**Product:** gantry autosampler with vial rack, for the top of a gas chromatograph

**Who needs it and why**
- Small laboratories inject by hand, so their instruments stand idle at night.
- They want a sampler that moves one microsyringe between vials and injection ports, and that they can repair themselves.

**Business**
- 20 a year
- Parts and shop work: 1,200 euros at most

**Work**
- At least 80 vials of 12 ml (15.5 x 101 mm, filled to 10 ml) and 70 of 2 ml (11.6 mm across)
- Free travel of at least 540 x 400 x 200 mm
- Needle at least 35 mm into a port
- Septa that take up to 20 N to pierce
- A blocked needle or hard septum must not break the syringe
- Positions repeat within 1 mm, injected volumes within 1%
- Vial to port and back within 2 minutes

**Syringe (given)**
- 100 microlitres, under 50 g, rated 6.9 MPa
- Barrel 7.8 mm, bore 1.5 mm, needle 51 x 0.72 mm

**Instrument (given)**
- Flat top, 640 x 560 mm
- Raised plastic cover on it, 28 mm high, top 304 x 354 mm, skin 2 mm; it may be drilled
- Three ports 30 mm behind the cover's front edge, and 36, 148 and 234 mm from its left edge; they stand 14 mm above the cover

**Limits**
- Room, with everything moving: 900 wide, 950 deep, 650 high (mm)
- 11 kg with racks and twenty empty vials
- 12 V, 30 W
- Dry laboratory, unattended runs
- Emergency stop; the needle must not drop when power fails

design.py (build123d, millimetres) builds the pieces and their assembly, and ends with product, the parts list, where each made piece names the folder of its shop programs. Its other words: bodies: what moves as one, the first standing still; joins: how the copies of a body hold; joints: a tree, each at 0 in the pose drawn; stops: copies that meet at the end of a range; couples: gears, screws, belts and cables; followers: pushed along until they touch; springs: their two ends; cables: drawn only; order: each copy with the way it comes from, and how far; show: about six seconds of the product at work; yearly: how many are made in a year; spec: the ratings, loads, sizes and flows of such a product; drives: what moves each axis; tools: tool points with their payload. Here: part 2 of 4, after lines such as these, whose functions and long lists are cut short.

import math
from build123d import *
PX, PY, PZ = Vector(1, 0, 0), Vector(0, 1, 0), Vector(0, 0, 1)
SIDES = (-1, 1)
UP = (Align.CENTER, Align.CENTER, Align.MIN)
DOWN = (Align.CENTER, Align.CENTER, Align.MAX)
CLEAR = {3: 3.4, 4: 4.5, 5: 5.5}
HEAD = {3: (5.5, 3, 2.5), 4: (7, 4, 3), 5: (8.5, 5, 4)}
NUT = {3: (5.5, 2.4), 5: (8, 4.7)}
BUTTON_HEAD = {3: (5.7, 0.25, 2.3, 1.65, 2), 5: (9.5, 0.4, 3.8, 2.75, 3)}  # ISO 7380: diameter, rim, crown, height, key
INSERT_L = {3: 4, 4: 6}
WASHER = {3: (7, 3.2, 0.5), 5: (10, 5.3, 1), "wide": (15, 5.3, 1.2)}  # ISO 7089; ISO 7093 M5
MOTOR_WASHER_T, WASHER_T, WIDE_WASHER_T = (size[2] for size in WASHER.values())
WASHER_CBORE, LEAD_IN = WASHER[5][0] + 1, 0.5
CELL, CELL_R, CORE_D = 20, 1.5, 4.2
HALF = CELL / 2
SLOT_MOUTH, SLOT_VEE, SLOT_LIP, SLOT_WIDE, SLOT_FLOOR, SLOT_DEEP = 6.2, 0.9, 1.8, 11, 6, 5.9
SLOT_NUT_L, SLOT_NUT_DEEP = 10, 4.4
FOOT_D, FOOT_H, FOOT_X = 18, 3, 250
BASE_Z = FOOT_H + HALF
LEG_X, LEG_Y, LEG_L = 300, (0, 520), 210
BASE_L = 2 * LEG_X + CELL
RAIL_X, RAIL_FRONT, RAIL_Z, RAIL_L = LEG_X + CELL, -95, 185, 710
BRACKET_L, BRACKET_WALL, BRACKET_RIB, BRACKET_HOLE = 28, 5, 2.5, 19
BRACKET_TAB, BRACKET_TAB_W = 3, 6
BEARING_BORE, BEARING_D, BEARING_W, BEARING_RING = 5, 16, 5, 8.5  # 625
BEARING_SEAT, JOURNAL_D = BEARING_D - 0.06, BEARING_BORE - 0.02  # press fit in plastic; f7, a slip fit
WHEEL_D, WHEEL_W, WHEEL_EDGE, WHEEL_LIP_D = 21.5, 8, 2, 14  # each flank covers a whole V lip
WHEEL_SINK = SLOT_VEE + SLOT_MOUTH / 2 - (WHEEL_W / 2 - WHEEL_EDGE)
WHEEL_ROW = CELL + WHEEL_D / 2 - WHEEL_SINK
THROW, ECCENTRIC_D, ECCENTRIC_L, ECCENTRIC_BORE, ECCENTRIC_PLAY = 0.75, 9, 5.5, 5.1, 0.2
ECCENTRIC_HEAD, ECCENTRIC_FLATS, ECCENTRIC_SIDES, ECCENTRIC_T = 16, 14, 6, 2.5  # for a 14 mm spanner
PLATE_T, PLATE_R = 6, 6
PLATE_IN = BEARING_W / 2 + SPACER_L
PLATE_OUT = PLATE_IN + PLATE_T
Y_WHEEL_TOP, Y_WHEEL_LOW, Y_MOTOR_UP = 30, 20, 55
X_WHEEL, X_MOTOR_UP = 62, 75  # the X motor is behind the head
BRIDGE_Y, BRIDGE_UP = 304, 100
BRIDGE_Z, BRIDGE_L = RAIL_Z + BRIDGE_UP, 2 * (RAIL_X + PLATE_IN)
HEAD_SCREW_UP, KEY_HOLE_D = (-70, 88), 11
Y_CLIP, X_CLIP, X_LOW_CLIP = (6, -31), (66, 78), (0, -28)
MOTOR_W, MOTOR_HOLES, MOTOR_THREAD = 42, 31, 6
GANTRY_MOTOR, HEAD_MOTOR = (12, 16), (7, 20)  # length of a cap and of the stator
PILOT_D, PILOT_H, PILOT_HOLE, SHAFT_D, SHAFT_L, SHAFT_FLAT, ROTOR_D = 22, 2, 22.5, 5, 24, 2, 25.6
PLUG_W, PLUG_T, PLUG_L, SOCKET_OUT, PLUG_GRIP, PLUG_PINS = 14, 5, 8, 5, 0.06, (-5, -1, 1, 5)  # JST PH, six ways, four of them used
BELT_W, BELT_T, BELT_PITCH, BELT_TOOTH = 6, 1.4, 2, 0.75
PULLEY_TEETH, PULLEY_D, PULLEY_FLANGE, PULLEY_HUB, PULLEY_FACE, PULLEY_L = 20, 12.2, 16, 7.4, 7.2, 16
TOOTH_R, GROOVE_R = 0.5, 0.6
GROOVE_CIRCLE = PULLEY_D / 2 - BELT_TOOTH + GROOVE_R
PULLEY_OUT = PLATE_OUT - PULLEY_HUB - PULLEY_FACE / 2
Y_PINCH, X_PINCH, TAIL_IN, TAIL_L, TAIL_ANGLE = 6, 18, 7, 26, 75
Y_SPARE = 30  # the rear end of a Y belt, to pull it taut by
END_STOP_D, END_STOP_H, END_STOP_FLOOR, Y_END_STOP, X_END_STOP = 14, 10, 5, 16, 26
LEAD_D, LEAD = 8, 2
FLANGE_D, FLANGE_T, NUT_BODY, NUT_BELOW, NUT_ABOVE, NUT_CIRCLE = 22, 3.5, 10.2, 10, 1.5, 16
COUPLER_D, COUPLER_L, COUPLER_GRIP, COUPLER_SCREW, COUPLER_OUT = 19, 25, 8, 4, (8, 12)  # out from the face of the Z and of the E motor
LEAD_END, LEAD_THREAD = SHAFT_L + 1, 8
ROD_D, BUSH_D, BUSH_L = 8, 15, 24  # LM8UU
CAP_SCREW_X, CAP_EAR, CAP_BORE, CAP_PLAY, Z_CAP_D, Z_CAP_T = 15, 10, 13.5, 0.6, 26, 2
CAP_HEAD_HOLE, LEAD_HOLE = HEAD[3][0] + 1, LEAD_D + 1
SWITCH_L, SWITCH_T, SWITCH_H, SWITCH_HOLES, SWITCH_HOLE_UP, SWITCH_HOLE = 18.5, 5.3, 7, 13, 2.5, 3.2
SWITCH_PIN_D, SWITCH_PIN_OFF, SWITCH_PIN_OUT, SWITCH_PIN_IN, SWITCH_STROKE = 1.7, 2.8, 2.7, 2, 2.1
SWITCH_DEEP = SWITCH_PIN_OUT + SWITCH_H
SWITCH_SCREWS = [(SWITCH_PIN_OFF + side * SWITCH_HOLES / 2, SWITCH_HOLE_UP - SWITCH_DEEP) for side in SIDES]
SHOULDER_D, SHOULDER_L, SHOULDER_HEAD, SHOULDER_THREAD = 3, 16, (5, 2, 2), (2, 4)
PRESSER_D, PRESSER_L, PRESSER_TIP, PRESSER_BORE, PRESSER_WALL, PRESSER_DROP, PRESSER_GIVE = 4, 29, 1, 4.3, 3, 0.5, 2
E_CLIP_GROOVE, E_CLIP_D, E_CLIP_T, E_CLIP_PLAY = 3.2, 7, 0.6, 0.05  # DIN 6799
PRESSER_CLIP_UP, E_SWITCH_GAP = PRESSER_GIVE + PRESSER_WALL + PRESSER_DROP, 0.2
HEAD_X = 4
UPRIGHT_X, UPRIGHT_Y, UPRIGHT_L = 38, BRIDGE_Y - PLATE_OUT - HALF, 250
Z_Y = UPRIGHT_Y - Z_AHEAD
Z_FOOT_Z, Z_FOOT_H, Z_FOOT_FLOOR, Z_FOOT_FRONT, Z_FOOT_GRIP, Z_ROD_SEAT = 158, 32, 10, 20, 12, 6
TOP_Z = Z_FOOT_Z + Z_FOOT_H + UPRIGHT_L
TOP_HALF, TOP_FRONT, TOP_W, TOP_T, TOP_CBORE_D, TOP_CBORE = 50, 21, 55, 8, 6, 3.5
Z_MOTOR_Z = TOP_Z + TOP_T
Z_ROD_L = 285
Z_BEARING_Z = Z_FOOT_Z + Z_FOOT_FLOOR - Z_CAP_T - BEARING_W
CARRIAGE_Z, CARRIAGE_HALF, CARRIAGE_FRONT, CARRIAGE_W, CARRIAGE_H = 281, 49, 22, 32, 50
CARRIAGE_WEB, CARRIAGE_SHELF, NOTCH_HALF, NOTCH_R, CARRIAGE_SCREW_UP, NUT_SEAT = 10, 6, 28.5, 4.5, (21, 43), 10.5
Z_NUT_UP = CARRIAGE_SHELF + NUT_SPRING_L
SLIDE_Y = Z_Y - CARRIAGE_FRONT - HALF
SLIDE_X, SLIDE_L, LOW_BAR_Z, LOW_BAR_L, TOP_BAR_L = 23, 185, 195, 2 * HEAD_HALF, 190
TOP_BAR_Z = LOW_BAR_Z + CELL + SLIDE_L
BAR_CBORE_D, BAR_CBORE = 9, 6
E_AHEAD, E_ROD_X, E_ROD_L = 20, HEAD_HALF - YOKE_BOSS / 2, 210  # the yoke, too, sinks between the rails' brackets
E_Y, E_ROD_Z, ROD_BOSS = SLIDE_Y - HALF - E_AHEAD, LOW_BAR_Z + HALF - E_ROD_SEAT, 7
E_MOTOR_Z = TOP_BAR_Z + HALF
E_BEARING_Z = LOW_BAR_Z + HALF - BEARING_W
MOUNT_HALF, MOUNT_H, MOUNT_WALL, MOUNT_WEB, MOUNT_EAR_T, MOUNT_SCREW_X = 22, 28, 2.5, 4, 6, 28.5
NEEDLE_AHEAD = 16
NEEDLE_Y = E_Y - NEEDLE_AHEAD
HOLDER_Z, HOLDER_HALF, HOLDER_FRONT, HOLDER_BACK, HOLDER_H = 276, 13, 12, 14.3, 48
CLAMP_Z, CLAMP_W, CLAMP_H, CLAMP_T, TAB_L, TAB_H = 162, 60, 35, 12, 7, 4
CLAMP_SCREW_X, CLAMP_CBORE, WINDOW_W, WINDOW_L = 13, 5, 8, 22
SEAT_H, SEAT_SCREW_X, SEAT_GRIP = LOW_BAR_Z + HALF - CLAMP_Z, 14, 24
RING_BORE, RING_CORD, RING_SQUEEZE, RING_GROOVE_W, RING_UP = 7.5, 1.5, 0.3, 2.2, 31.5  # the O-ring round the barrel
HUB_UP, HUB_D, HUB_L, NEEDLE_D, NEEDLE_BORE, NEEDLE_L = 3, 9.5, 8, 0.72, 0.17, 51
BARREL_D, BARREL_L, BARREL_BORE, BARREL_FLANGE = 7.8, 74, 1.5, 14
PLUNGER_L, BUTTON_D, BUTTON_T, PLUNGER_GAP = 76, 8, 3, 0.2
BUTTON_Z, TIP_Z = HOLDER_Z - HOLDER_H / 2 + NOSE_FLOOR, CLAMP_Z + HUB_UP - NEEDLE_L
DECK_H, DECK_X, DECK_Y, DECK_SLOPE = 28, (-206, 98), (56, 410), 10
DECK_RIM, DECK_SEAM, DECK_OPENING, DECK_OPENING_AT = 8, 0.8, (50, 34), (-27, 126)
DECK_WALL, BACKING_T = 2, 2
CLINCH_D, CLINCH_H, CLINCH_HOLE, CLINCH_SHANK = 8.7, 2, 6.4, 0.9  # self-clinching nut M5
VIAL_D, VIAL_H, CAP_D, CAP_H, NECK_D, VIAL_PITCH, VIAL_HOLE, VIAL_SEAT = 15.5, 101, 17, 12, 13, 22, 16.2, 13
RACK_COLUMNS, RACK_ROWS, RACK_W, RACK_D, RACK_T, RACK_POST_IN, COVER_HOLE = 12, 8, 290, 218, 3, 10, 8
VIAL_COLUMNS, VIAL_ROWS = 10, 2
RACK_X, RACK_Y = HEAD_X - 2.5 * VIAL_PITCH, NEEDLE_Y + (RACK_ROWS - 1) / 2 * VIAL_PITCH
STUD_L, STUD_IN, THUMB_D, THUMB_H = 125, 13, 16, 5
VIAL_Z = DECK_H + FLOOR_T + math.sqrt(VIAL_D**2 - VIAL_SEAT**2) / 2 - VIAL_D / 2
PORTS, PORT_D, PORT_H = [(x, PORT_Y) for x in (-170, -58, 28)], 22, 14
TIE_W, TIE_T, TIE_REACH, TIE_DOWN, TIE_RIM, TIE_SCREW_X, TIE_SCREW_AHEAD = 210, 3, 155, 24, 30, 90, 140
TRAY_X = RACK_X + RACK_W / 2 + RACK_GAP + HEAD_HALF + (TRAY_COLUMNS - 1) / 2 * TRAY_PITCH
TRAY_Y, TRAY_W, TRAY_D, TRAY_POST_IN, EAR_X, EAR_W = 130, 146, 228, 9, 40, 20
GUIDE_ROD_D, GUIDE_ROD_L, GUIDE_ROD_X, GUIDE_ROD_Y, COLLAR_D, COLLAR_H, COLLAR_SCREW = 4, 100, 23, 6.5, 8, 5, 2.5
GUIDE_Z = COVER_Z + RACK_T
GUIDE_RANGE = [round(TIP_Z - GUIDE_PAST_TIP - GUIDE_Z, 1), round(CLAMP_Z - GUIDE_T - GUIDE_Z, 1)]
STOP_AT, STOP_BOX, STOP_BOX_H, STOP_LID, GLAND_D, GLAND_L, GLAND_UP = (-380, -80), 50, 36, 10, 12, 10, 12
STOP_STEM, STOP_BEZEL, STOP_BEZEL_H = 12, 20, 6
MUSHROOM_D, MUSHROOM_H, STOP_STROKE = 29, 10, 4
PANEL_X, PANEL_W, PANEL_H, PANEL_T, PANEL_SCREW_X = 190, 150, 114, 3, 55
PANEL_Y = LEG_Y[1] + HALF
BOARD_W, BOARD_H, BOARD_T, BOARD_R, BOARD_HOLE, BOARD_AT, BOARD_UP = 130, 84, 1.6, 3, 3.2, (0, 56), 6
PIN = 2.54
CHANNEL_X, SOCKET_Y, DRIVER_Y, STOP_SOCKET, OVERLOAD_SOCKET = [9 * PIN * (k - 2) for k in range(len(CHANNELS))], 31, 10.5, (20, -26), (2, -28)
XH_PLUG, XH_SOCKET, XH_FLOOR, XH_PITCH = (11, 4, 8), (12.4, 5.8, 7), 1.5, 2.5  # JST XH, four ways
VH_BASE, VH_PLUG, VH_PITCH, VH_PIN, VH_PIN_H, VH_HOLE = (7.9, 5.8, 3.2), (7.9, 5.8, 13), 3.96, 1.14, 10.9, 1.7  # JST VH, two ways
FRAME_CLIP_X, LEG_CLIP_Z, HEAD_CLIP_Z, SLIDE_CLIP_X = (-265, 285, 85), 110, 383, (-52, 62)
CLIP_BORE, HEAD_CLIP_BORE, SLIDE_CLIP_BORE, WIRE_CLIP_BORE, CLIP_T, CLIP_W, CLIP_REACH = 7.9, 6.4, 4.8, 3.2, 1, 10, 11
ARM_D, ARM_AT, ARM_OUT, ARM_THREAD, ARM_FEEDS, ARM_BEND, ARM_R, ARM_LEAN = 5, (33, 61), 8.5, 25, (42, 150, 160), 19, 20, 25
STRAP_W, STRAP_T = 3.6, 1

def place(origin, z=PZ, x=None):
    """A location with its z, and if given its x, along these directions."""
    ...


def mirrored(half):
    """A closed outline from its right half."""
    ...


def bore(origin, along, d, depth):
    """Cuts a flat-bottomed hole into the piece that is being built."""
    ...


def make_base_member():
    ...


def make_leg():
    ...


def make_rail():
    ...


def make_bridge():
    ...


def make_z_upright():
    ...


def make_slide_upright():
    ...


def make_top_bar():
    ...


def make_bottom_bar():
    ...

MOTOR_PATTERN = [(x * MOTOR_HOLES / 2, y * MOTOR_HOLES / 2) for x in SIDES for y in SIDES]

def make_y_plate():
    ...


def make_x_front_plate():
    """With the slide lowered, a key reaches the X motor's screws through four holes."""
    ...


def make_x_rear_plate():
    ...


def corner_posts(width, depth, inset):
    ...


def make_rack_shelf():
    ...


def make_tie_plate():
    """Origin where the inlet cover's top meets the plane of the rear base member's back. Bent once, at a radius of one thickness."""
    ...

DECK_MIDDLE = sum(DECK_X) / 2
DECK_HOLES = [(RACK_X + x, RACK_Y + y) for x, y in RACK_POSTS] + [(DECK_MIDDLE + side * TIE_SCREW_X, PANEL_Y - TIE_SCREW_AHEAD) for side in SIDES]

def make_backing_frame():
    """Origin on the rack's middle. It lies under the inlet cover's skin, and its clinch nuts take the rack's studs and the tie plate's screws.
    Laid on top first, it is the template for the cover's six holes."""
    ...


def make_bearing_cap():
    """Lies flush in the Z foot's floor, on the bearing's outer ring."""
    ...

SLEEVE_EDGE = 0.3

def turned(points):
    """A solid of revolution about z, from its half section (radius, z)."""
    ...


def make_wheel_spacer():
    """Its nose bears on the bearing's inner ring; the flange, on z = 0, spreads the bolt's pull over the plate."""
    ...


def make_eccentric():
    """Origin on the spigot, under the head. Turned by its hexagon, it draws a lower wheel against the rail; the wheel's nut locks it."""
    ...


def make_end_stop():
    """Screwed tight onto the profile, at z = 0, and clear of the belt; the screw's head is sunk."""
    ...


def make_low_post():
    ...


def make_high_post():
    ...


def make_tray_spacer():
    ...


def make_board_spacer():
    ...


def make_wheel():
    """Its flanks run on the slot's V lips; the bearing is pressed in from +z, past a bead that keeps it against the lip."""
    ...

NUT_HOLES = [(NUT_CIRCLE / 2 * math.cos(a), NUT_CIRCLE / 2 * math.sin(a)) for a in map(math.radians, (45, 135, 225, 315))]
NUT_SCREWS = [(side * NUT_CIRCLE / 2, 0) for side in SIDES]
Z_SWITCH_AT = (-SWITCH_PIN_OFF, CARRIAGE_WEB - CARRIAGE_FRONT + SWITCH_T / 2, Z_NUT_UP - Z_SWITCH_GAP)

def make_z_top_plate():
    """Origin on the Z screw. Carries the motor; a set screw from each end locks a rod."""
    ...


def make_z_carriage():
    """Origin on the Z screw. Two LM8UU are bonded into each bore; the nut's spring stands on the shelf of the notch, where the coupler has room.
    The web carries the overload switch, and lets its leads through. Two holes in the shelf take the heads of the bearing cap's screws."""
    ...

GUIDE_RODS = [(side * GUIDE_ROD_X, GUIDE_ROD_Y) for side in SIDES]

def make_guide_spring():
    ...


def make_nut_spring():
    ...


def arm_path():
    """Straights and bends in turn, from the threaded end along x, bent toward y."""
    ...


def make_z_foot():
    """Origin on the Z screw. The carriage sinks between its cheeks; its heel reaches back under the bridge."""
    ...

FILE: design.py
# ---------------------------------------------------------------- bought: fasteners


def key_socket(z, across, depth):
    with BuildSketch(Plane.XY.offset(z)) as socket:
        RegularPolygon(across / 2, 6, major_radius=False)
    extrude(socket.sketch, -depth, mode=Mode.SUBTRACT)


def shank(d, length):
    return [(0, -length), (0.38 * d, -length), (d / 2, 0.12 * d - length), (d / 2, 0)]


def make_cap_screw(d, length):
    head, height, key = HEAD[d]
    with BuildPart() as part:
        add(turned(shank(d, length) + [(head / 2, 0), (head / 2, 0.9 * height), (0.45 * head, height), (0, height)]))
        key_socket(height, key, 0.55 * height)
    return part.part


def domed(d, length, head, rim, crown, height):
    with BuildPart() as part:
        with BuildSketch(Plane.XZ):
            with BuildLine():
                Polyline((crown / 2, height), (0, height), *shank(d, length), (head / 2, 0), (head / 2, rim))
                RadiusArc((head / 2, rim), (crown / 2, height), -0.6 * head)
            make_face()
        revolve(axis=Axis.Z)
    return part.part


def make_button_screw(d, length):
    head, rim, crown, height, key = BUTTON_HEAD[d]
    with BuildPart() as part:
        add(domed(d, length, head, rim, crown, height))
        key_socket(height, key, 0.6 * height)
    return part.part


def make_shoulder_screw():
    """Origin on the step between shoulder and thread."""
    (head, height, key), r = SHOULDER_HEAD, SHOULDER_D / 2
    with BuildPart() as part:
        add(turned(shank(*SHOULDER_THREAD) + [(r, 0), (r, SHOULDER_L), (head / 2, SHOULDER_L), (head / 2, SHOULDER_L + height), (0, SHOULDER_L + height)]))
        key_socket(SHOULDER_L + height, key, 0.6 * height)
    return part.part


def make_pan_screw(d, length):
    with BuildPart() as part:
        add(domed(d, length, 5.5, 1.1, 3.2, 2.4))
        with Locations(Location((0, 0, 2.4), 0), Location((0, 0, 2.4), 90)):
            Box(3, 0.6, 1.4, align=DOWN, mode=Mode.SUBTRACT)
    return part.part


def make_set_screw(d, length):
    with BuildPart() as part:
        add(turned(shank(d, length) + [(0, 0)]))
        key_socket(0, d / 2, 0.39 * length)
    return part.part


def make_nut(d, collar=0):
    across, height = NUT[d]
    with BuildPart() as part:
        with BuildSketch():
            RegularPolygon(across / 2, 6, major_radius=False)
        extrude(amount=height)
        if collar:
            with Locations((0, 0, height)):
                Cone(3.75, 3.2, collar, align=UP)
        bore((0, 0, 0), PZ, d, height + collar)
    return part.part


def make_clinch_nut():
    return turned([(2.5, -CLINCH_SHANK), (CLINCH_HOLE / 2, -CLINCH_SHANK), (CLINCH_HOLE / 2, 0), (CLINCH_D / 2, 0), (CLINCH_D / 2, CLINCH_H), (2.5, CLINCH_H)])


def make_e_clip():
    """Open toward +x."""
    with BuildPart() as part:
        with BuildSketch():
            Circle(E_CLIP_D / 2)
            Circle(E_CLIP_GROOVE / 2, mode=Mode.SUBTRACT)
            Rectangle(E_CLIP_D, 0.85 * E_CLIP_GROOVE, align=(Align.MIN, Align.CENTER), mode=Mode.SUBTRACT)
        extrude(amount=E_CLIP_T)
    return part.part


def make_thumb_nut():
    r, c = THUMB_D / 2, LEAD_IN
    return turned([(2.5, 0), (5, 0), (5, 1), (r - c, 1), (r, 1 + c), (r, THUMB_H - c), (r - c, THUMB_H), (2.5, THUMB_H)])


def make_stud():
    return turned(shank(5, STUD_L) + [(0, 0)])


def make_ring(outside, inside, low, high):
    return turned([(inside / 2, low), (outside / 2, low), (outside / 2, high), (inside / 2, high)])


def make_slot_nut():
    """Origin on the profile's face, x along the slot."""
    with BuildPart() as part:
        with BuildSketch(Plane.YZ):
            Polygon(*mirrored([(4.2, -SLOT_NUT_DEEP), (5, -3.5), (5, -SLOT_LIP), (2.95, -SLOT_LIP), (2.95, -0.6)]), align=None)
        extrude(amount=SLOT_NUT_L / 2, both=True)
        bore((0, 0, 0), -PZ, 5, SLOT_DEEP)
    return part.part


def make_bracket():
    """Origin in the corner, wings along x and y. Two tabs key the wing along x into its slot, so that it cannot turn about its screw; the other wing's are snapped off."""
    with BuildPart() as part:
        with BuildSketch():
            Polygon((0, 0), (BRACKET_L, 0), (BRACKET_L, BRACKET_WALL), (BRACKET_WALL, BRACKET_L), (0, BRACKET_L), align=None)
        extrude(amount=HALF, both=True)
        with Locations((BRACKET_TAB / 2, 0, 0), (BRACKET_L - BRACKET_TAB / 2, 0, 0)):
            Box(BRACKET_TAB, SLOT_LIP, BRACKET_TAB_W, align=(Align.CENTER, Align.MAX, Align.CENTER))
        with Locations((BRACKET_WALL, BRACKET_WALL, 0)):
            Box(BRACKET_L, BRACKET_L, CELL - 2 * BRACKET_RIB, align=(Align.MIN, Align.MIN, Align.CENTER), mode=Mode.SUBTRACT)
        for wing in (Plane((0, 0, 0), x_dir=PX, z_dir=PY), Plane((0, 0, 0), x_dir=PY, z_dir=PX)):
            with BuildSketch(wing), Locations(((HALF + BRACKET_HOLE) / 2, 0)):
                SlotCenterToCenter(BRACKET_HOLE - HALF, CLEAR[5])
            extrude(amount=BRACKET_WALL, mode=Mode.SUBTRACT)
    return part.part


def make_foot():
    return turned([(0, -FOOT_H), (0.42 * FOOT_D, -FOOT_H), (FOOT_D / 2, 0), (0, 0)])


def make_cable_clip(inside):
    """P-clip: origin under its screw, the cables along y."""
    r = inside / 2 + CLIP_T
    with BuildPart() as part:
        with BuildSketch(Plane.XZ):
            with Locations((-CLIP_W / 2, 0)):
                Rectangle(CLIP_REACH + CLIP_W / 2, CLIP_T, align=Align.MIN)
            with Locations((CLIP_REACH, r)):
                Circle(r)
                Circle(inside / 2 - 0.05, mode=Mode.SUBTRACT)
        extrude(amount=CLIP_W / 2, both=True)
        bore((0, 0, 0), PZ, CLEAR[5], CLIP_T)
    return part.part


def make_cable_tie():
    """Round the cable arm, on the z axis, and the wires beside it toward +y."""
    with BuildPart() as part:
        with BuildSketch():
            with Locations((0, CLIP_BORE / 2)):
                SlotOverall(ARM_D + CLIP_BORE + 2 * STRAP_T, CLIP_BORE + 2 * STRAP_T, rotation=90)
                SlotOverall(ARM_D + CLIP_BORE, CLIP_BORE, rotation=90, mode=Mode.SUBTRACT)
            with Locations((0, ARM_D / 2 + CLIP_BORE + 0.5)):
                Rectangle(STRAP_W, STRAP_W, align=(Align.CENTER, Align.MIN))
        extrude(amount=STRAP_W / 2, both=True)
    return part.part


# ---------------------------------------------------------------- bought: drives and guides


def make_outer_ring():
    r, w, gap = BEARING_D / 2, BEARING_W, BEARING_RING / 2 + 0.05
    return turned([(gap, 0.3), (6.7, 0.3), (6.7, 0), (r, 0), (r, w), (6.7, w), (6.7, w - 0.3), (gap, w - 0.3)])


def motor_section(corner):
    with BuildSketch() as section:
        Rectangle(MOTOR_W, MOTOR_W)
        chamfer(section.vertices(), corner)
    return section.sketch


def make_motor_front(cap, stack):
    """All parts of a motor have their origin on its face, with the shaft along +z."""
    with BuildPart() as part:
        extrude(motor_section(4), -cap)
        Cylinder(PILOT_D / 2, PILOT_H, align=UP)
        bore((0, 0, -cap), PZ, SHAFT_D + 0.05, cap + PILOT_H)
        bore((0, 0, -cap), PZ, ROTOR_D + 1, 0.1)
        for x, y in MOTOR_PATTERN:
            bore((x, y, 0), -PZ, 3, MOTOR_THREAD)
    return part.part


def make_motor_stator(cap, stack):
    with BuildPart() as part:
        extrude(Pos(0, 0, -cap) * motor_section(6), -stack)
        bore((0, 0, -cap), -PZ, ROTOR_D + 0.4, stack)
    return part.part


def make_motor_rear(cap, stack):
    """With the heads of the through screws, and the keyed socket toward +y."""
    back = -2 * cap - stack
    with BuildPart() as part:
        extrude(Pos(0, 0, back) * motor_section(4), cap)
        with Locations((0, MOTOR_W / 2 + SOCKET_OUT / 2, back + cap / 2)):
            Box(PLUG_W + 2, SOCKET_OUT, PLUG_T + 2)
            Box(PLUG_W, SOCKET_OUT, PLUG_T, mode=Mode.SUBTRACT)
            with Locations((0, 0, PLUG_T / 2)):
                Box(4.2, SOCKET_OUT, 2, mode=Mode.SUBTRACT)
        bore((0, 0, back), PZ, SHAFT_D + 0.05, cap)
        bore((0, 0, back), PZ, 9, 1)
        bore((0, 0, back + cap), -PZ, ROTOR_D + 1, 0.1)
        for x, y in MOTOR_PATTERN:
            bore((x, y, back), PZ, 6, 2.5)
        with Locations(*[(x, y, back + 0.3) for x, y in MOTOR_PATTERN]):
            Cylinder(2.6, 2.2, align=UP)
    return part.part


def make_motor_rotor(cap, stack):
    with BuildPart() as part:
        with Locations((0, 0, SHAFT_L)):
            Cylinder(SHAFT_D / 2, SHAFT_L + 2 * cap + stack - 2, align=DOWN)
        with Locations((0, 0, -cap)):
            Cylinder(ROTOR_D / 2, stack, align=DOWN)
        with Locations((SHAFT_FLAT + 1, 0, 2 * PILOT_H)):
            Box(2, SHAFT_D, SHAFT_L, align=UP, mode=Mode.SUBTRACT)
    return part.part


def make_motor_plug():
    with BuildPart() as part:
        with Locations((0, PLUG_L / 2, 0)):
            Box(PLUG_W + PLUG_GRIP, PLUG_L, PLUG_T)
            with Locations((0, 0, PLUG_T / 2)):
                Box(4, PLUG_L, 1.6)
    return part.part


def make_pulley():
    with BuildPart() as part:
        Cylinder(PULLEY_FLANGE / 2, PULLEY_HUB, align=UP)
        with BuildSketch(Plane.XY.offset(PULLEY_HUB)):
            Circle(PULLEY_D / 2)
            with PolarLocations(GROOVE_CIRCLE, PULLEY_TEETH):
                Circle(GROOVE_R, mode=Mode.SUBTRACT)
        extrude(amount=PULLEY_FACE)
        with Locations((0, 0, PULLEY_L)):
            Cylinder(PULLEY_FLANGE / 2, PULLEY_L - PULLEY_HUB - PULLEY_FACE, align=DOWN)
        bore((0, 0, 0), PZ, SHAFT_D, PULLEY_L)
        for way in (PX, PY):
            bore((0, 0, PULLEY_HUB / 2), way, 3, PULLEY_FLANGE)
    return part.part


def make_belt(length, pinch, tails=False, spare=0):
    """The belt as it lies in a rail's top slot, pinched on the slot's floor at both ends; a spare length runs on past the end toward +x."""
    run, floor, end = CELL - WHEEL_SINK, CELL - SLOT_DEEP, length / 2 - pinch
    ramp, clamp = end - 16, end - 6
    if tails:
        turn = math.radians(TAIL_ANGLE)
        root, way, out = Vector(length / 2 - TAIL_IN, floor + BELT_T), Vector(math.cos(turn), math.sin(turn)), Vector(math.sin(turn), -math.cos(turn))
        tip = [(root.X + BELT_T * math.tan(turn / 2), floor), *[(p.X, p.Y) for p in (root + way * TAIL_L + out * BELT_T, root + way * TAIL_L, root)]]
    else:
        tip = [(length / 2, floor), (length / 2, floor + BELT_T)]
    with BuildPart() as part:
        with BuildSketch():
            Polygon(*mirrored([(ramp, run - BELT_T), (clamp, floor), *tip, (clamp, floor + BELT_T), (ramp, run)]), align=None)
            if spare:
                with Locations((length / 2, floor)):
                    Rectangle(spare, BELT_T, align=Align.MIN)
        extrude(amount=BELT_W / 2, both=True)
    return part.part


def make_belt_loop(wheel_x, motor_up):
    """The stretch of a belt that rises from the two upper wheels over the pulley, and so travels with the carriage."""
    wheel, pulley, r, back = Vector(wheel_x, WHEEL_ROW), Vector(0, motor_up), WHEEL_D / 2, BELT_T - BELT_TOOTH
    span = wheel - pulley
    turn = math.atan2(span.Y, span.X) + math.acos((r + PULLEY_D / 2 + back) / span.length)
    normal = Vector(math.cos(turn), math.sin(turn))
    leave, meet = pulley + normal * PULLEY_D / 2, wheel - normal * (r + back)
    down, step, wrap = (meet - leave).normalized(), 360 / PULLEY_TEETH, 90 - math.degrees(turn)
    # One tooth to each groove of the wrap, and on at the same pitch down the span
    angles = [step * (k + 0.5) for k in range(round(wrap / step))]
    first = (angles[-1] + step - wrap) / step
    teeth = [pulley + PY.rotate(Axis.Z, -a) * GROOVE_CIRCLE for a in angles]
    teeth += [pulley + normal * GROOVE_CIRCLE + down * BELT_PITCH * (first + k) for k in range(int((meet - leave).length / BELT_PITCH))]
    with BuildPart() as part:
        with BuildSketch():
            with BuildLine():
                RadiusArc(pulley + PY * PULLEY_D / 2, leave, PULLEY_D / 2)
                Line(leave, meet)
                foot = wheel - Vector(math.sqrt((r + back) ** 2 - (r - 0.3) ** 2), r - 0.3)
                RadiusArc(meet, foot, -r - back)
                toe = wheel - Vector(math.sqrt(r**2 - (r - 0.3) ** 2), r - 0.3)
                Line(foot, toe)
                RadiusArc(toe, meet + normal * back, r)
                Line(meet + normal * back, leave + normal * back)
                RadiusArc(leave + normal * back, pulley + PY * (PULLEY_D / 2 + back), -PULLEY_D / 2 - back)
                Line(pulley + PY * (PULLEY_D / 2 + back), pulley + PY * PULLEY_D / 2)
            make_face()
            with Locations(*teeth):
                Circle(TOOTH_R)
            mirror(about=Plane.YZ)
        extrude(amount=BELT_W / 2, both=True)
    return part.part


def make_coupler():
    """From the motor's end, along +z."""
    with BuildPart() as part:
        Cylinder(COUPLER_D / 2, COUPLER_L, align=UP)
        with BuildSketch(*[Plane.XY.offset(7.5 + 2.4 * k) for k in range(5)]):
            Circle(COUPLER_D)
            Circle(COUPLER_D / 2 - 3, mode=Mode.SUBTRACT)
        extrude(amount=0.5, mode=Mode.SUBTRACT)
        bore((0, 0, 0), PZ, SHAFT_D, COUPLER_L)
        bore((0, 0, COUPLER_L), -PZ, LEAD_D, COUPLER_L - COUPLER_GRIP)
        for z in (COUPLER_SCREW, COUPLER_L - COUPLER_SCREW):
            bore((0, 0, z), PX, 4, COUPLER_D)
    return part.part


def make_lead_screw(length):
    """Bought with its lower end turned down to slip into a 625, and threaded M5 below z = 0; the shoulder stands on the inner ring."""
    j, r = JOURNAL_D / 2, LEAD_D / 2
    return turned(shank(5, LEAD_THREAD)[:3] + [(2.5, 1), (j, 1), (j, BEARING_W), (r, BEARING_W), (r, length - LEAD_IN), (r - LEAD_IN, length), (0, length)])


def make_lead_nut():
    with BuildPart() as part:
        Cylinder(FLANGE_D / 2, FLANGE_T, align=UP)
        with Locations((0, 0, -NUT_BELOW)):
            Cylinder(NUT_BODY / 2, NUT_BELOW + FLANGE_T + NUT_ABOVE, align=UP)
        bore((0, 0, -NUT_BELOW), PZ, LEAD_D + 0.05, 2 * NUT_BELOW)
        for x, y in NUT_HOLES:
            bore((x, y, 0), PZ, 3.5, FLANGE_T)
    return part.part


def make_rod(length, d=ROD_D):
    r, c = d / 2, LEAD_IN * d / ROD_D
    return turned([(0, 0), (r - c, 0), (r, c), (r, length - c), (r - c, length), (0, length)])


def make_bushing():
    r, grooves = BUSH_D / 2, [3.25, BUSH_L - 4.35]
    return turned([(ROD_D / 2 + 0.015, 0), (r, 0), *[p for z in grooves for p in ((r, z), (r - 0.35, z), (r - 0.35, z + 1.1), (r, z + 1.1))], (r, BUSH_L), (ROD_D / 2 + 0.015, BUSH_L)])


def make_collar():
    with BuildPart() as part:
        add(make_ring(COLLAR_D, GUIDE_ROD_D, 0, COLLAR_H))
        bore((0, 0, COLLAR_H / 2), -PY, COLLAR_SCREW, COLLAR_D)
    return part.part


# ---------------------------------------------------------------- bought: syringe, vials, electrics


def make_needle():
    """With its hub, which stands on z = 0."""
    r, b = NEEDLE_D / 2, NEEDLE_BORE / 2
    return turned([(b, -NEEDLE_L), (r, 1 - NEEDLE_L), (r, 0), (HUB_D / 2, 0), (HUB_D / 2, HUB_L), (b, HUB_L)])


def make_barrel_ring():
    with BuildPart() as part:
        Torus((RING_BORE + RING_CORD) / 2, RING_CORD / 2)
    return part.part


def make_barrel():
    r, b, stop = BARREL_D / 2, BARREL_BORE / 2 + 0.01, BUTTON_Z - PLUNGER_L - (CLAMP_Z + HUB_UP + HUB_L) - PLUNGER_GAP
    return turned([(0.1, 0), (r, 0), (r, BARREL_L - 2.5), (BARREL_FLANGE / 2, BARREL_L - 2.5), (BARREL_FLANGE / 2, BARREL_L), (b, BARREL_L), (b, stop), (0.1, stop)])


def make_plunger():
    return turned([(0, -PLUNGER_L), (BARREL_BORE / 2, -PLUNGER_L), (BARREL_BORE / 2, 0), (BUTTON_D / 2, 0), (BUTTON_D / 2, BUTTON_T), (0, BUTTON_T)])


def make_vial():
    r, n, wall, neck, top = VIAL_D / 2, NECK_D / 2, 1.1, VIAL_H - CAP_H - 1, VIAL_H - 2
    with BuildPart() as part:
        with BuildSketch(Plane.XZ):
            with BuildLine():
                RadiusArc((0, 0), (r, r), -r)
                Polyline((r, r), (r, neck - 2), (n, neck), (n, top), (n - wall, top), (n - wall, neck), (r - wall, neck - 2), (r - wall, r))
                RadiusArc((r - wall, r), (0, wall), r - wall)
                Line((0, wall), (0, 0))
            make_face()
        revolve(axis=Axis.Z)
    return part.part


def make_vial_cap():
    r, n, prick = CAP_D / 2, NECK_D / 2, NEEDLE_D / 2 + 0.05
    return turned([(n, -CAP_H), (r, -CAP_H), (r, -0.6), (r - 0.6, 0), (3.5, 0), (3.5, -0.8), (prick, -0.8), (prick, -2), (n, -2)])


def make_inlet_cover():
    """The chromatograph's raised top, a shell with a seam inside its rim. Six holes for rack and tie plate are drilled at installation."""
    width, depth, middle = DECK_X[1] - DECK_X[0], DECK_Y[1] - DECK_Y[0], (DECK_MIDDLE, sum(DECK_Y) / 2)
    with BuildPart() as part:
        for wall, mode in ((0, Mode.ADD), (DECK_WALL, Mode.SUBTRACT)):
            for z in (0, DECK_H - wall):
                more = 2 * (DECK_SLOPE * (1 - z / DECK_H) - wall)
                with BuildSketch(Plane.XY.offset(z)), Locations(middle):
                    RectangleRounded(width + more, depth + more, PLATE_R - wall)
            loft(mode=mode)
        with BuildSketch(Plane.XY.offset(DECK_H)), Locations(middle):
            for inset, mode in ((DECK_RIM, Mode.ADD), (DECK_RIM + DECK_SEAM, Mode.SUBTRACT)):
                RectangleRounded(width - 2 * inset, depth - 2 * inset, 3, mode=mode)
        extrude(amount=-DECK_SEAM / 2, mode=Mode.SUBTRACT)
        with BuildSketch(Plane.XY.offset(DECK_H)):
            with Locations(DECK_OPENING_AT):
                RectangleRounded(*DECK_OPENING, 3)
            with Locations(*PORTS):
                Circle(PORT_D / 4)
            with Locations(*DECK_HOLES):
                Circle(CLEAR[5] / 2)
        extrude(amount=-DECK_WALL, mode=Mode.SUBTRACT)
    return part.part


def make_port():
    r = PORT_D / 2
    return turned([(1.5, 1 - DECK_H), (r / 2, 1 - DECK_H), (r / 2, 0), (r + 3, 0), (r + 3, 2), (r, 2), (r, PORT_H), (5, PORT_H), (1.5, PORT_H - 3.5)])


def make_stop_body():
    """Origin on the lid, under the button. The lid has a seam and four sunk screws; the lead leaves by a gland toward +y."""
    with BuildPart() as part:
        with BuildSketch():
            RectangleRounded(STOP_BOX, STOP_BOX, PLATE_R)
        extrude(amount=-STOP_BOX_H)
        with BuildSketch(Plane.XY.offset(-STOP_LID)):
            Rectangle(STOP_BOX, STOP_BOX)
            RectangleRounded(STOP_BOX - 1, STOP_BOX - 1, PLATE_R, mode=Mode.SUBTRACT)
        extrude(amount=0.5, mode=Mode.SUBTRACT)
        for x, y in corner_posts(STOP_BOX, STOP_BOX, PLATE_R):
            bore((x, y, 0), -PZ, CAP_HEAD_HOLE, 2)
        Cylinder(STOP_BEZEL / 2, STOP_BEZEL_H, align=UP)
        with Locations(place((0, STOP_BOX / 2, GLAND_UP - STOP_BOX_H), PY)):
            Cylinder(GLAND_D / 2, GLAND_L, align=UP)
        bore((0, 0, STOP_BEZEL_H), -PZ, STOP_STEM + 0.1, STOP_BEZEL_H + STOP_STROKE)
    return part.part


def make_stop_mushroom():
    r, stem, low = MUSHROOM_D / 2, STOP_STEM / 2, STOP_BEZEL_H + STOP_STROKE
    with BuildPart() as part:
        with BuildSketch(Plane.XZ):
            with BuildLine():
                Polyline((0, low + MUSHROOM_H), (0, 0), (stem, 0), (stem, low), (r, low), (r, low + MUSHROOM_H / 2))
                TangentArc((0, low + MUSHROOM_H), (r, low + MUSHROOM_H / 2), tangent=(1, 0))
            make_face()
        revolve(axis=Axis.Z)
    return part.part


def make_switch_body():
    """Origin on the tip of its pin, which points to +z; the two leads leave at +x."""
    with BuildPart() as part:
        with Locations((SWITCH_PIN_OFF, 0, -SWITCH_DEEP)):
            Box(SWITCH_L, SWITCH_T, SWITCH_H, align=UP)
        bore((0, 0, -SWITCH_PIN_OUT), -PZ, SWITCH_PIN_D + 0.05, SWITCH_PIN_IN + SWITCH_STROKE)
        for x, z in SWITCH_SCREWS:
            bore((x, -SWITCH_T / 2, z), PY, SWITCH_HOLE, SWITCH_T)
    return part.part


def make_switch_pin():
    with BuildPart() as part:
        Cylinder(SWITCH_PIN_D / 2, SWITCH_PIN_OUT + SWITCH_PIN_IN, align=DOWN)
        chamfer(part.edges().sort_by(Axis.Z)[-1], SLEEVE_EDGE)
    return part.part


def make_driver():
    """TMC2209 module on its socket strips, with its heat sink; the single pin is DIAG."""
    with BuildPart() as part:
        with Locations((0, -2.5 * PIN, 0), (0, 2.5 * PIN, 0)):
            Box(8 * PIN, PIN, 11, align=UP)
        with Locations((-3.5 * PIN, -0.5 * PIN, 0)):
            Box(PIN, PIN, 11, align=UP)
        with Locations((0, 0, 11)):
            Box(8 * PIN, 6 * PIN, 1.6, align=UP)
            Box(9, 9, 4, align=UP)
            with GridLocations(2, 0, 5, 1):
                Box(1, 9, 8, align=UP)
    return part.part


def make_board_socket():
    with BuildPart() as part:
        Box(*XH_SOCKET, align=UP)
        with Locations((0, 0, XH_FLOOR)):
            Box(*XH_PLUG, align=UP, mode=Mode.SUBTRACT)
            with Locations((-3.5, XH_PLUG[1] / 2, 0), (3.5, XH_PLUG[1] / 2, 0)):
                Box(1.2, 2, XH_PLUG[2], align=UP, mode=Mode.SUBTRACT)
    return part.part

def make_board_plug():
    with BuildPart() as part:
        Box(XH_PLUG[0] + PLUG_GRIP, *XH_PLUG[1:], align=UP)
        with Locations((-3.5, XH_PLUG[1] / 2, 0), (3.5, XH_PLUG[1] / 2, 0)):
            Box(1, 1.6, XH_PLUG[2], align=UP)
    return part.part


def make_stop_socket():
    """Two posts on a base; the wall behind them keys the plug."""
    with BuildPart() as part:
        Box(*VH_BASE, align=UP)
        with GridLocations(VH_PITCH, 0, 2, 1):
            Box(VH_PIN, VH_PIN, VH_PIN_H, align=UP)
        with Locations((0, -VH_BASE[1] / 2, 0)):
            Box(VH_PITCH, 1.5, VH_PIN_H - 1.5, align=(Align.CENTER, Align.MAX, Align.MIN))
    return part.part


def make_stop_plug():
    with BuildPart() as part:
        Box(*VH_PLUG, align=UP)
        with GridLocations(VH_PITCH, 0, 2, 1):
            Box(VH_PIN - PLUG_GRIP, VH_PIN, VH_PIN_H, align=UP, mode=Mode.SUBTRACT)
    return part.part


# ---------------------------------------------------------------- where things sit

# Brackets: four between base members and legs, then four between rails and legs
BRACKETS = [place((s * (LEG_X - HALF), y, BASE_Z + HALF), (-s * PX).cross(PZ), -s * PX) for y in LEG_Y for s in SIDES]
BRACKETS += [place((s * (LEG_X + HALF), y - HALF, RAIL_Z - HALF), (-PY).cross(-s * PX), -PY) for y in LEG_Y for s in SIDES]
BRACKET_LONG = [b * place((BRACKET_HOLE, 0, 0), PY, PX) for b in BRACKETS]
BRACKET_LEG = [b * (place((0, BRACKET_HOLE, 0), PX, PY) if k < 4 else place((0, HALF, 0), PX, PZ)) for k, b in enumerate(BRACKETS)]

# Carriages: x along the rail, y up, z toward the motor. Left Y, right Y, X
RAILS = [place((s * RAIL_X, RAIL_FRONT + RAIL_L / 2, RAIL_Z), s * PX, s * PY) for s in SIDES] + [place((0, BRIDGE_Y, BRIDGE_Z), PY, -PX)]
Y_CARS = [place((s * RAIL_X, BRIDGE_Y, RAIL_Z), s * PX, s * PY) for s in SIDES]
X_CAR = place((HEAD_X, BRIDGE_Y, BRIDGE_Z), PY, -PX)
Y_WHEELS = [car * Pos(s * x, y) for car in Y_CARS for x, y in ((Y_WHEEL_TOP, WHEEL_ROW), (Y_WHEEL_LOW, -WHEEL_ROW)) for s in SIDES]
X_WHEELS = [X_CAR * Pos(s * X_WHEEL, y) for y in (WHEEL_ROW, -WHEEL_ROW) for s in SIDES]
WHEELS = Y_WHEELS + X_WHEELS
# Under nut and head: a wide washer at each upper wheel, an eccentric at each lower one, at the middle of its throw
UPPER = [w for k, w in enumerate(WHEELS) if k % 4 < 2]
LOWER = [w * Rot(0, 0, 0 if k % 2 else 180) * Pos(THROW, 0) for k, w in enumerate(WHEELS) if k % 4 >= 2]
WHEEL_SEATS = [PLATE_OUT + (WIDE_WASHER_T if k % 4 < 2 else ECCENTRIC_T) for k in range(len(WHEELS))]
PINCHES = [rail * place((s * (length / 2 - inset), CELL, 0), PY, PX) for rail, length, inset in zip(RAILS, (RAIL_L, RAIL_L, BRIDGE_L), (Y_PINCH, Y_PINCH, X_PINCH)) for s in SIDES]
END_STOPS = [rail * place((s * (length / 2 - inset), -CELL, 0), -PY, PX) for rail, length, inset in zip(RAILS, (RAIL_L, RAIL_L, BRIDGE_L), (Y_END_STOP, Y_END_STOP, X_END_STOP)) for s in SIDES]
BRIDGE_ENDS = [car * Pos(0, BRIDGE_UP + s * HALF, PLATE_OUT) for car in Y_CARS for s in SIDES]

# Motors: left Y, right Y, X, Z, E
Z_AXIS, E_AXIS, NEEDLE = Pos(HEAD_X, Z_Y), Pos(HEAD_X, E_Y), Pos(HEAD_X, NEEDLE_Y)
MOTORS = [car * place((0, Y_MOTOR_UP, PLATE_OUT), -PZ, s * PY) for car, s in zip(Y_CARS, SIDES)] + [X_CAR * place((0, X_MOTOR_UP, PLATE_OUT), -PZ, -PX)]
MOTORS += [Z_AXIS * place((0, 0, Z_MOTOR_Z), -PZ, -PY), E_AXIS * place((0, 0, E_MOTOR_Z), -PZ, -PY)]
ROTORS = [m * Rot(0, 0, turn) for m, turn in zip(MOTORS, (135, -45, 45, 180, 0))]
PLUGS = [m * Pos(0, MOTOR_W / 2, -1.5 * cap - stack) for m, (cap, stack) in zip(MOTORS, 3 * [GANTRY_MOTOR] + 2 * [HEAD_MOTOR])]
MOTOR_BOLTS = [m * Pos(x, y, PLATE_T) for m in MOTORS[:3] + MOTORS[4:] for x, y in MOTOR_PATTERN]
PULLEYS = [r * Pos(0, 0, PULLEY_OUT) for r in ROTORS[:3]]
COUPLERS = [r * Pos(0, 0, out) for r, out in zip(ROTORS[3:], COUPLER_OUT)]

# Head
HEAD_BOLTS = [place((HEAD_X + s * UPRIGHT_X, UPRIGHT_Y + HALF, BRIDGE_Z + z), PY, PZ) for s in SIDES for z in HEAD_SCREW_UP]
Z_FOOT_BOLTS = [place((HEAD_X + s * UPRIGHT_X, UPRIGHT_Y, Z_FOOT_Z + Z_FOOT_H - Z_FOOT_GRIP), -PZ) for s in SIDES]
CARRIAGE_BOLTS = [place((HEAD_X + s * SLIDE_X, SLIDE_Y + HALF, CARRIAGE_Z + z), PY, PZ) for s in SIDES for z in CARRIAGE_SCREW_UP]
BARS = [place((HEAD_X, SLIDE_Y, LOW_BAR_Z), PX, -PY), place((HEAD_X, SLIDE_Y, TOP_BAR_Z), PX, PY)]
SEAT_BOLTS = [place((HEAD_X + s * SEAT_SCREW_X, SLIDE_Y - HALF, LOW_BAR_Z), -PY, PX) for s in SIDES]
MOUNT_BOLTS = [place((HEAD_X + s * MOUNT_SCREW_X, SLIDE_Y - HALF, TOP_BAR_Z), -PY, PX) for s in SIDES]
CLAMP_BOLTS = [NEEDLE * place((s * CLAMP_SCREW_X, 0, CLAMP_Z + CLAMP_H / 2), -PY) for s in SIDES]
HOLDER, PLUNGER_STOP = E_AXIS * Pos(0, 0, HOLDER_Z), E_AXIS * Pos(0, 0, CLAMP_Z + SEAT_H)
GUIDE = NEEDLE * Pos(0, 0, GUIDE_Z)
COLLARS = [NEEDLE * Pos(x, y, CLAMP_Z + SEAT_H - GUIDE_RANGE[0]) for x, y in GUIDE_RODS]
Z_NUT, E_NUT = Z_AXIS * Pos(0, 0, CARRIAGE_Z + Z_NUT_UP), HOLDER * Pos(0, 0, HOLDER_H / 2)
SHELF, PRESSER = Z_AXIS * Pos(0, 0, CARRIAGE_Z + CARRIAGE_SHELF), NEEDLE * Pos(0, 0, BUTTON_Z + BUTTON_T)
PRESSER_SPRING = PRESSER * Pos(0, 0, PRESSER_CLIP_UP + E_CLIP_T)
# Overload switches: under the Z nut's flange, and over the presser
SWITCHES = [Z_AXIS * Pos(0, 0, CARRIAGE_Z) * Pos(Z_SWITCH_AT), PRESSER * place((0, NEEDLE_AHEAD - HOLDER_FRONT - SWITCH_T / 2, PRESSER_L + E_SWITCH_GAP), -PZ)]
SWITCH_BOLTS = [at * place((x, SWITCH_T / 2, z), PY) for at in SWITCHES for x, z in SWITCH_SCREWS]
LEAD_BEARINGS = [Z_AXIS * Pos(0, 0, Z_BEARING_Z), E_AXIS * Pos(0, 0, E_BEARING_Z)]
CAP_BOLTS = [at * Pos(s * CAP_SCREW_X, 0, BEARING_W) for at in LEAD_BEARINGS for s in SIDES]
Z_LEAD_L, E_LEAD_L = Z_MOTOR_Z - LEAD_END - Z_BEARING_Z, E_MOTOR_Z - LEAD_END - E_BEARING_Z

# Racks
RACK, TRAY = Pos(RACK_X, RACK_Y), Pos(TRAY_X, TRAY_Y)
VIALS = [RACK * Pos((i - (VIAL_COLUMNS - 1) / 2) * VIAL_PITCH, (j - (RACK_ROWS - 1) / 2) * VIAL_PITCH, VIAL_Z) for j in range(VIAL_ROWS) for i in range(VIAL_COLUMNS)]
EAR_BOLTS = [Pos(TRAY_X + s * EAR_X, LEG_Y[0], BASE_Z + HALF) for s in SIDES]
TIE = Pos(DECK_MIDDLE, PANEL_Y, DECK_H)
TIE_BOLTS = [place((DECK_MIDDLE + s * TIE_SCREW_X, PANEL_Y, BASE_Z), PY, PX) for s in SIDES]

# Electrics
PANEL = place((PANEL_X, PANEL_Y, BASE_Z), PY, -PX)
BOARD = PANEL * Pos(*BOARD_AT, PANEL_T + BOARD_UP)
BUTTON = Pos(*STOP_AT, STOP_BOX_H)
PANEL_BOLTS = [PANEL * Pos(s * PANEL_SCREW_X, 0) for s in SIDES]
# Clips through a plate: left Y, right Y, X upper, X lower
PLATE_CLIPS = [car * place((*Y_CLIP, PLATE_OUT), PZ, -PX) for car in Y_CARS] + [X_CAR * place((*X_CLIP, PLATE_OUT), PZ, PY), X_CAR * place((*X_LOW_CLIP, PLATE_OUT), PZ, PX)]
# Clips on a slot: three behind the rear base member, one behind the front one, the middle of each rail, each rear leg, the Z upright, two on the slide
BASE_CLIPS = [place((x, PANEL_Y, BASE_Z), PY, PZ) for x in FRAME_CLIP_X] + [place((FRAME_CLIP_X[0], LEG_Y[0] + HALF, BASE_Z), PY, PZ)]
RAIL_CLIPS = [place((s * (RAIL_X - HALF), RAIL_FRONT + RAIL_L / 2, RAIL_Z - HALF), -s * PX, -s * PY) for s in SIDES]
LEG_CLIPS = [place((s * (LEG_X + HALF), LEG_Y[1], LEG_CLIP_Z), s * PX, PY) for s in SIDES]
HEAD_CLIP = place((HEAD_X - UPRIGHT_X - HALF, UPRIGHT_Y, HEAD_CLIP_Z), -PX, PZ)
SLIDE_CLIPS = [place((HEAD_X + x, SLIDE_Y, TOP_BAR_Z + HALF), PZ, reach) for x, reach in zip(SLIDE_CLIP_X, (-PX, -PY))]
SLOT_CLIPS = [*BASE_CLIPS, *RAIL_CLIPS, *LEG_CLIPS, HEAD_CLIP, *SLIDE_CLIPS]
CLIP_NUTS = [at * Rot(0, 0, 90 if at in BASE_CLIPS + LEG_CLIPS + SLIDE_CLIPS[1:] else 0) for at in SLOT_CLIPS]
ARM_FOOT = Y_CARS[0] * Pos(-ARM_AT[0], ARM_AT[1])
ARM, ARM_PATH = Pos(ARM_FOOT.position - PX * (PLATE_OUT + ARM_OUT)) * Rot(90 - ARM_LEAN, 0, 0), arm_path()
ARM_TIES = [ARM * place(ARM_PATH @ t, ARM_PATH % t, (ARM_PATH % t).cross(PZ)) for t in (0.2, 0.45, 0.7, 0.97)]
SOCKETS = [BOARD * Pos(x, SOCKET_Y, BOARD_T) for x in CHANNEL_X]
STOP, OVERLOAD = BOARD * Pos(*STOP_SOCKET, BOARD_T), BOARD * Pos(*OVERLOAD_SOCKET, BOARD_T)


def up(z):
    return Pos(0, 0, z)


def down(z):
    """At height z, upside down."""
    return place((0, 0, z), -PZ)


if __name__ == "__main__":
    base_member, leg, rail, z_upright, slide_upright = make_base_member(), make_leg(), make_rail(), make_z_upright(), make_slide_upright()
    y_plate, wheel, spacer, low_post, high_post, shelf, board_spacer = make_y_plate(), make_wheel(), make_wheel_spacer(), make_low_post(), make_high_post(), make_rack_shelf(), make_board_spacer()
    eccentric, tray_spacer, stud, thumb_nut, cable_tie = make_eccentric(), make_tray_spacer(), make_stud(), make_thumb_nut(), make_cable_tie()
    guide_rod, guide_spring, collar = make_rod(GUIDE_ROD_L, GUIDE_ROD_D), make_guide_spring(), make_collar()
    cap = {size: make_cap_screw(*size) for size in [(3, 6), (3, 8), (3, 10), (3, 16), (4, 12), (5, 6), (5, 8), (5, 10), (5, 12), (5, 16), (5, 20), (5, 25), (5, 30)]}
    y_axle, x_axle, cross_screw, tapping_screw = make_button_screw(5, 35), make_button_screw(5, 50), make_pan_screw(3, 25), make_pan_screw(2.9, 13)
    end_stop, clinch_nut, shoulder_screw = make_end_stop(), make_clinch_nut(), make_shoulder_screw()
    switch_body, switch_pin, switch_screw = make_switch_body(), make_switch_pin(), make_button_screw(3, 10)
    grub = {size: make_set_screw(*size) for size in [(COLLAR_SCREW, 3), (3, 5), (4, 5), (4, 8)]}
    nut, lock_nut, slot_nut = {d: make_nut(d) for d in NUT}, make_nut(5, 1.5), make_slot_nut()
    motor_washer, washer, wide_washer = (make_ring(outside, inside, 0, thick) for outside, inside, thick in WASHER.values())
    insert = {d: make_ring(d + 1, d, -length, 0) for d, length in INSERT_L.items()}
    bracket, foot, vial, vial_cap = make_bracket(), make_foot(), make_vial(), make_vial_cap()
    clip, wire_clip, head_clip = make_cable_clip(CLIP_BORE), make_cable_clip(WIRE_CLIP_BORE), make_cable_clip(HEAD_CLIP_BORE)
    inner_ring, outer_ring, bushing = make_ring(BEARING_RING, BEARING_BORE, 0, BEARING_W), make_outer_ring(), make_bushing()
    front, stator, rear, rotor = ({size: make(*size) for size in (GANTRY_MOTOR, HEAD_MOTOR)} for make in (make_motor_front, make_motor_stator, make_motor_rear, make_motor_rotor))
    pulley, coupler, lead_nut, z_rod, e_rod = make_pulley(), make_coupler(), make_lead_nut(), make_rod(Z_ROD_L), make_rod(E_ROD_L)
    plug, driver, board_socket, board_plug, port = make_motor_plug(), make_driver(), make_board_socket(), make_board_plug(), make_port()
    y_belt, y_loop = make_belt(RAIL_L, Y_PINCH, spare=Y_SPARE), make_belt_loop(Y_WHEEL_TOP, Y_MOTOR_UP)

    assembly = Compound(children=[
        *[place((-BASE_L / 2, y, BASE_Z), PX) * base_member for y in LEG_Y],  # Base member
        *[Pos(s * FOOT_X, y, FOOT_H) * foot for y in LEG_Y for s in SIDES],  # Foot
        *[Pos(s * LEG_X, y, BASE_Z + HALF) * leg for y in LEG_Y for s in SIDES],  # Leg
        *[place((s * RAIL_X, RAIL_FRONT, RAIL_Z), PY) * rail for s in SIDES],  # Rail
        *[at * bracket for at in BRACKETS],  # Corner bracket
        *[at * slot_nut for at in BRACKET_LONG + BRACKET_LEG],  # Bracket nut
        *[at * up(BRACKET_WALL) * cap[5, 10] for at in BRACKET_LONG + BRACKET_LEG],  # Bracket screw
        TIE * make_tie_plate(),  # Tie plate-1
        *[at * slot_nut for at in TIE_BOLTS],  # Tie nut
        *[at * up(TIE_T) * cap[5, 8] for at in TIE_BOLTS],  # Tie screw
        *[Pos(x, y, DECK_H + TIE_T) * cap[5, 12] for x, y in DECK_HOLES[4:]],  # Deck screw
        RACK * up(DECK_H - DECK_WALL - BACKING_T) * make_backing_frame(),  # Backing frame-1
        *[Pos(x, y) * down(DECK_H - DECK_WALL - BACKING_T) * clinch_nut for x, y in DECK_HOLES],  # Backing nut

        *[car * up(PLATE_IN) * y_plate for car in Y_CARS],  # Y plate
        place((-BRIDGE_L / 2, BRIDGE_Y, BRIDGE_Z), PX) * make_bridge(),  # Bridge-1
        *[at * wide_washer for at in BRIDGE_ENDS],  # Bridge washer
        *[at * up(WIDE_WASHER_T) * cap[5, 20] for at in BRIDGE_ENDS],  # Bridge screw
        X_CAR * up(-PLATE_OUT) * make_x_front_plate(),  # X front plate-1
        X_CAR * up(PLATE_IN) * make_x_rear_plate(),  # X rear plate-1
        *[at * wheel for at in WHEELS],  # Wheel
        *[at * outer_ring for at in [w * up(-BEARING_W / 2) for w in WHEELS] + LEAD_BEARINGS],  # Bearing outer ring
        *[at * inner_ring for at in [w * up(-BEARING_W / 2) for w in WHEELS] + LEAD_BEARINGS],  # Bearing inner ring
        *[at * spacer for at in [w * down(PLATE_IN) for w in WHEELS] + [w * up(-PLATE_IN) for w in X_WHEELS]],  # Wheel spacer
        *[at * down(-BEARING_W / 2) * y_axle for at in Y_WHEELS],  # Y wheel bolt
        *[at * down(-z) * x_axle for at, z in zip(X_WHEELS, WHEEL_SEATS)],  # X wheel bolt
        *[at * wide_washer for at in [w * up(PLATE_OUT) for w in UPPER] + [w * down(-PLATE_OUT) for w in UPPER[4:]]],  # Wheel washer
        *[at * eccentric for at in [w * up(PLATE_OUT) for w in LOWER] + [w * down(-PLATE_OUT) for w in LOWER[4:]]],  # Eccentric
        *[at * up(z) * lock_nut for at, z in zip(WHEELS, WHEEL_SEATS)],  # Wheel nut

        *[at * front[GANTRY_MOTOR] for at in MOTORS[:3]],  # Motor front cap
        *[at * stator[GANTRY_MOTOR] for at in MOTORS[:3]],  # Motor stator
        *[at * rear[GANTRY_MOTOR] for at in MOTORS[:3]],  # Motor rear cap
        *[at * rotor[GANTRY_MOTOR] for at in ROTORS[:3]],  # Motor rotor
        *[at * front[HEAD_MOTOR] for at in MOTORS[3:]],  # Head motor front cap
        *[at * stator[HEAD_MOTOR] for at in MOTORS[3:]],  # Head motor stator
        *[at * rear[HEAD_MOTOR] for at in MOTORS[3:]],  # Head motor rear cap
        *[at * rotor[HEAD_MOTOR] for at in ROTORS[3:]],  # Head motor rotor
        *[at * plug for at in PLUGS],  # Motor plug
        *[at * motor_washer for at in MOTOR_BOLTS],  # Motor washer
        *[at * up(MOTOR_WASHER_T) * cap[3, 10] for at in MOTOR_BOLTS],  # Motor screw
        *[MOTORS[3] * Pos(x, y, TOP_T - TOP_CBORE) * cap[3, 8] for x, y in MOTOR_PATTERN],  # Z motor screw
        *[at * pulley for at in PULLEYS],  # Pulley
        *[at * place(way * (r + 5) + PZ * PULLEY_HUB / 2, way) * grub[3, 5] for at in PULLEYS for way, r in ((PX, SHAFT_FLAT), (PY, SHAFT_D / 2))],  # Pulley set screw
        *[place(at.position, PX, PY) * y_belt for at in RAILS[:2]],  # Y belt
        *[at * y_loop for at in Y_CARS],  # Y belt loop
        RAILS[2] * make_belt(BRIDGE_L, X_PINCH, tails=True),  # X belt-1
        X_CAR * make_belt_loop(X_WHEEL, X_MOTOR_UP),  # X belt loop-1
        *[at * slot_nut for at in PINCHES],  # Belt nut
        *[at * up(8 + BELT_T - SLOT_DEEP) * cap[5, 8] for at in PINCHES],  # Belt screw
        *[at * end_stop for at in END_STOPS],  # End stop
        *[at * slot_nut for at in END_STOPS],  # End stop nut
        *[at * up(END_STOP_FLOOR) * cap[5, 10] for at in END_STOPS],  # End stop screw

        *[Pos(HEAD_X + s * UPRIGHT_X, UPRIGHT_Y, Z_FOOT_Z + Z_FOOT_H) * z_upright for s in SIDES],  # Z upright
        *[at * slot_nut for at in HEAD_BOLTS],  # Head nut
        *[at * up(PLATE_T) * washer for at in HEAD_BOLTS],  # Head washer
        *[at * up(PLATE_T + WASHER_T) * cap[5, 12] for at in HEAD_BOLTS],  # Head screw
        Z_AXIS * up(Z_FOOT_Z) * make_z_foot(),  # Z foot-1
        *[at * washer for at in Z_FOOT_BOLTS],  # Z foot washer
        *[at * up(WASHER_T) * cap[5, 25] for at in Z_FOOT_BOLTS],  # Z foot screw
        Z_AXIS * up(TOP_Z) * make_z_top_plate(),  # Z top plate-1
        *[Pos(HEAD_X + s * UPRIGHT_X, UPRIGHT_Y, Z_MOTOR_Z) * cap[5, 20] for s in SIDES],  # Z top screw
        *[Z_AXIS * Pos(s * UPRIGHT_X, 0, Z_FOOT_Z + Z_FOOT_FLOOR - Z_ROD_SEAT) * z_rod for s in SIDES],  # Z rod
        *[Z_AXIS * place((s * (UPRIGHT_X + ROD_D / 2 + 8), 0, TOP_Z + TOP_T / 2), s * PX) * grub[4, 8] for s in SIDES],  # Rod set screw
        *[at * coupler for at in COUPLERS],  # Coupler
        *[at * place((r + 5, 0, z), PX) * grub[4, 5] for at in COUPLERS for r, z in ((SHAFT_FLAT, COUPLER_SCREW), (LEAD_D / 2, COUPLER_L - COUPLER_SCREW))],  # Coupler set screw
        LEAD_BEARINGS[0] * make_lead_screw(Z_LEAD_L),  # Z lead screw-1
        *[at * down(0) * lock_nut for at in LEAD_BEARINGS],  # Bearing nut
        LEAD_BEARINGS[0] * up(BEARING_W) * make_bearing_cap(),  # Bearing cap-1
        *[at * insert[3] for at in CAP_BOLTS],  # Cap insert
        *[at * up(Z_CAP_T) * cap[3, 6] for at in CAP_BOLTS[:2]],  # Cap screw
        Z_NUT * Rot(0, 0, 45) * lead_nut,  # Z lead nut-1
        *[SHELF * Pos(x, y) * shoulder_screw for x, y in NUT_SCREWS],  # Z nut screw
        SHELF * make_nut_spring(),  # Nut spring-1
        *[at * switch_body for at in SWITCHES],  # Overload switch
        *[at * switch_pin for at in SWITCHES],  # Overload switch pin
        *[at * switch_screw for at in SWITCH_BOLTS[:2]],  # Z switch screw
        Z_AXIS * up(CARRIAGE_Z) * make_z_carriage(),  # Z carriage-1
        *[Z_AXIS * Pos(s * UPRIGHT_X, 0, CARRIAGE_Z + z) * bushing for z in (CARRIAGE_H - BUSH_L, LEAD_IN) for s in SIDES],  # Ball bushing
        *[HOLDER * Pos(s * E_ROD_X, 0, -BUSH_L / 2) * bushing for s in SIDES],  # Ball bushing
        *[at * slot_nut for at in CARRIAGE_BOLTS],  # Carriage nut
        *[at * up(CARRIAGE_WEB) * washer for at in CARRIAGE_BOLTS],  # Carriage washer
        *[at * up(CARRIAGE_WEB + WASHER_T) * cap[5, 16] for at in CARRIAGE_BOLTS],  # Carriage screw

        *[Pos(HEAD_X + s * SLIDE_X, SLIDE_Y, LOW_BAR_Z + HALF) * slide_upright for s in SIDES],  # Slide upright
        BARS[0] * make_bottom_bar(),  # Bottom bar-1
        BARS[1] * make_top_bar(),  # Top bar-1
        *[at * place((0, HALF - BAR_CBORE, s * SLIDE_X), PY) * cap[5, 25] for at in BARS for s in SIDES],  # Bar screw
        *[E_AXIS * Pos(s * E_ROD_X, 0, E_ROD_Z) * e_rod for s in SIDES],  # E rod
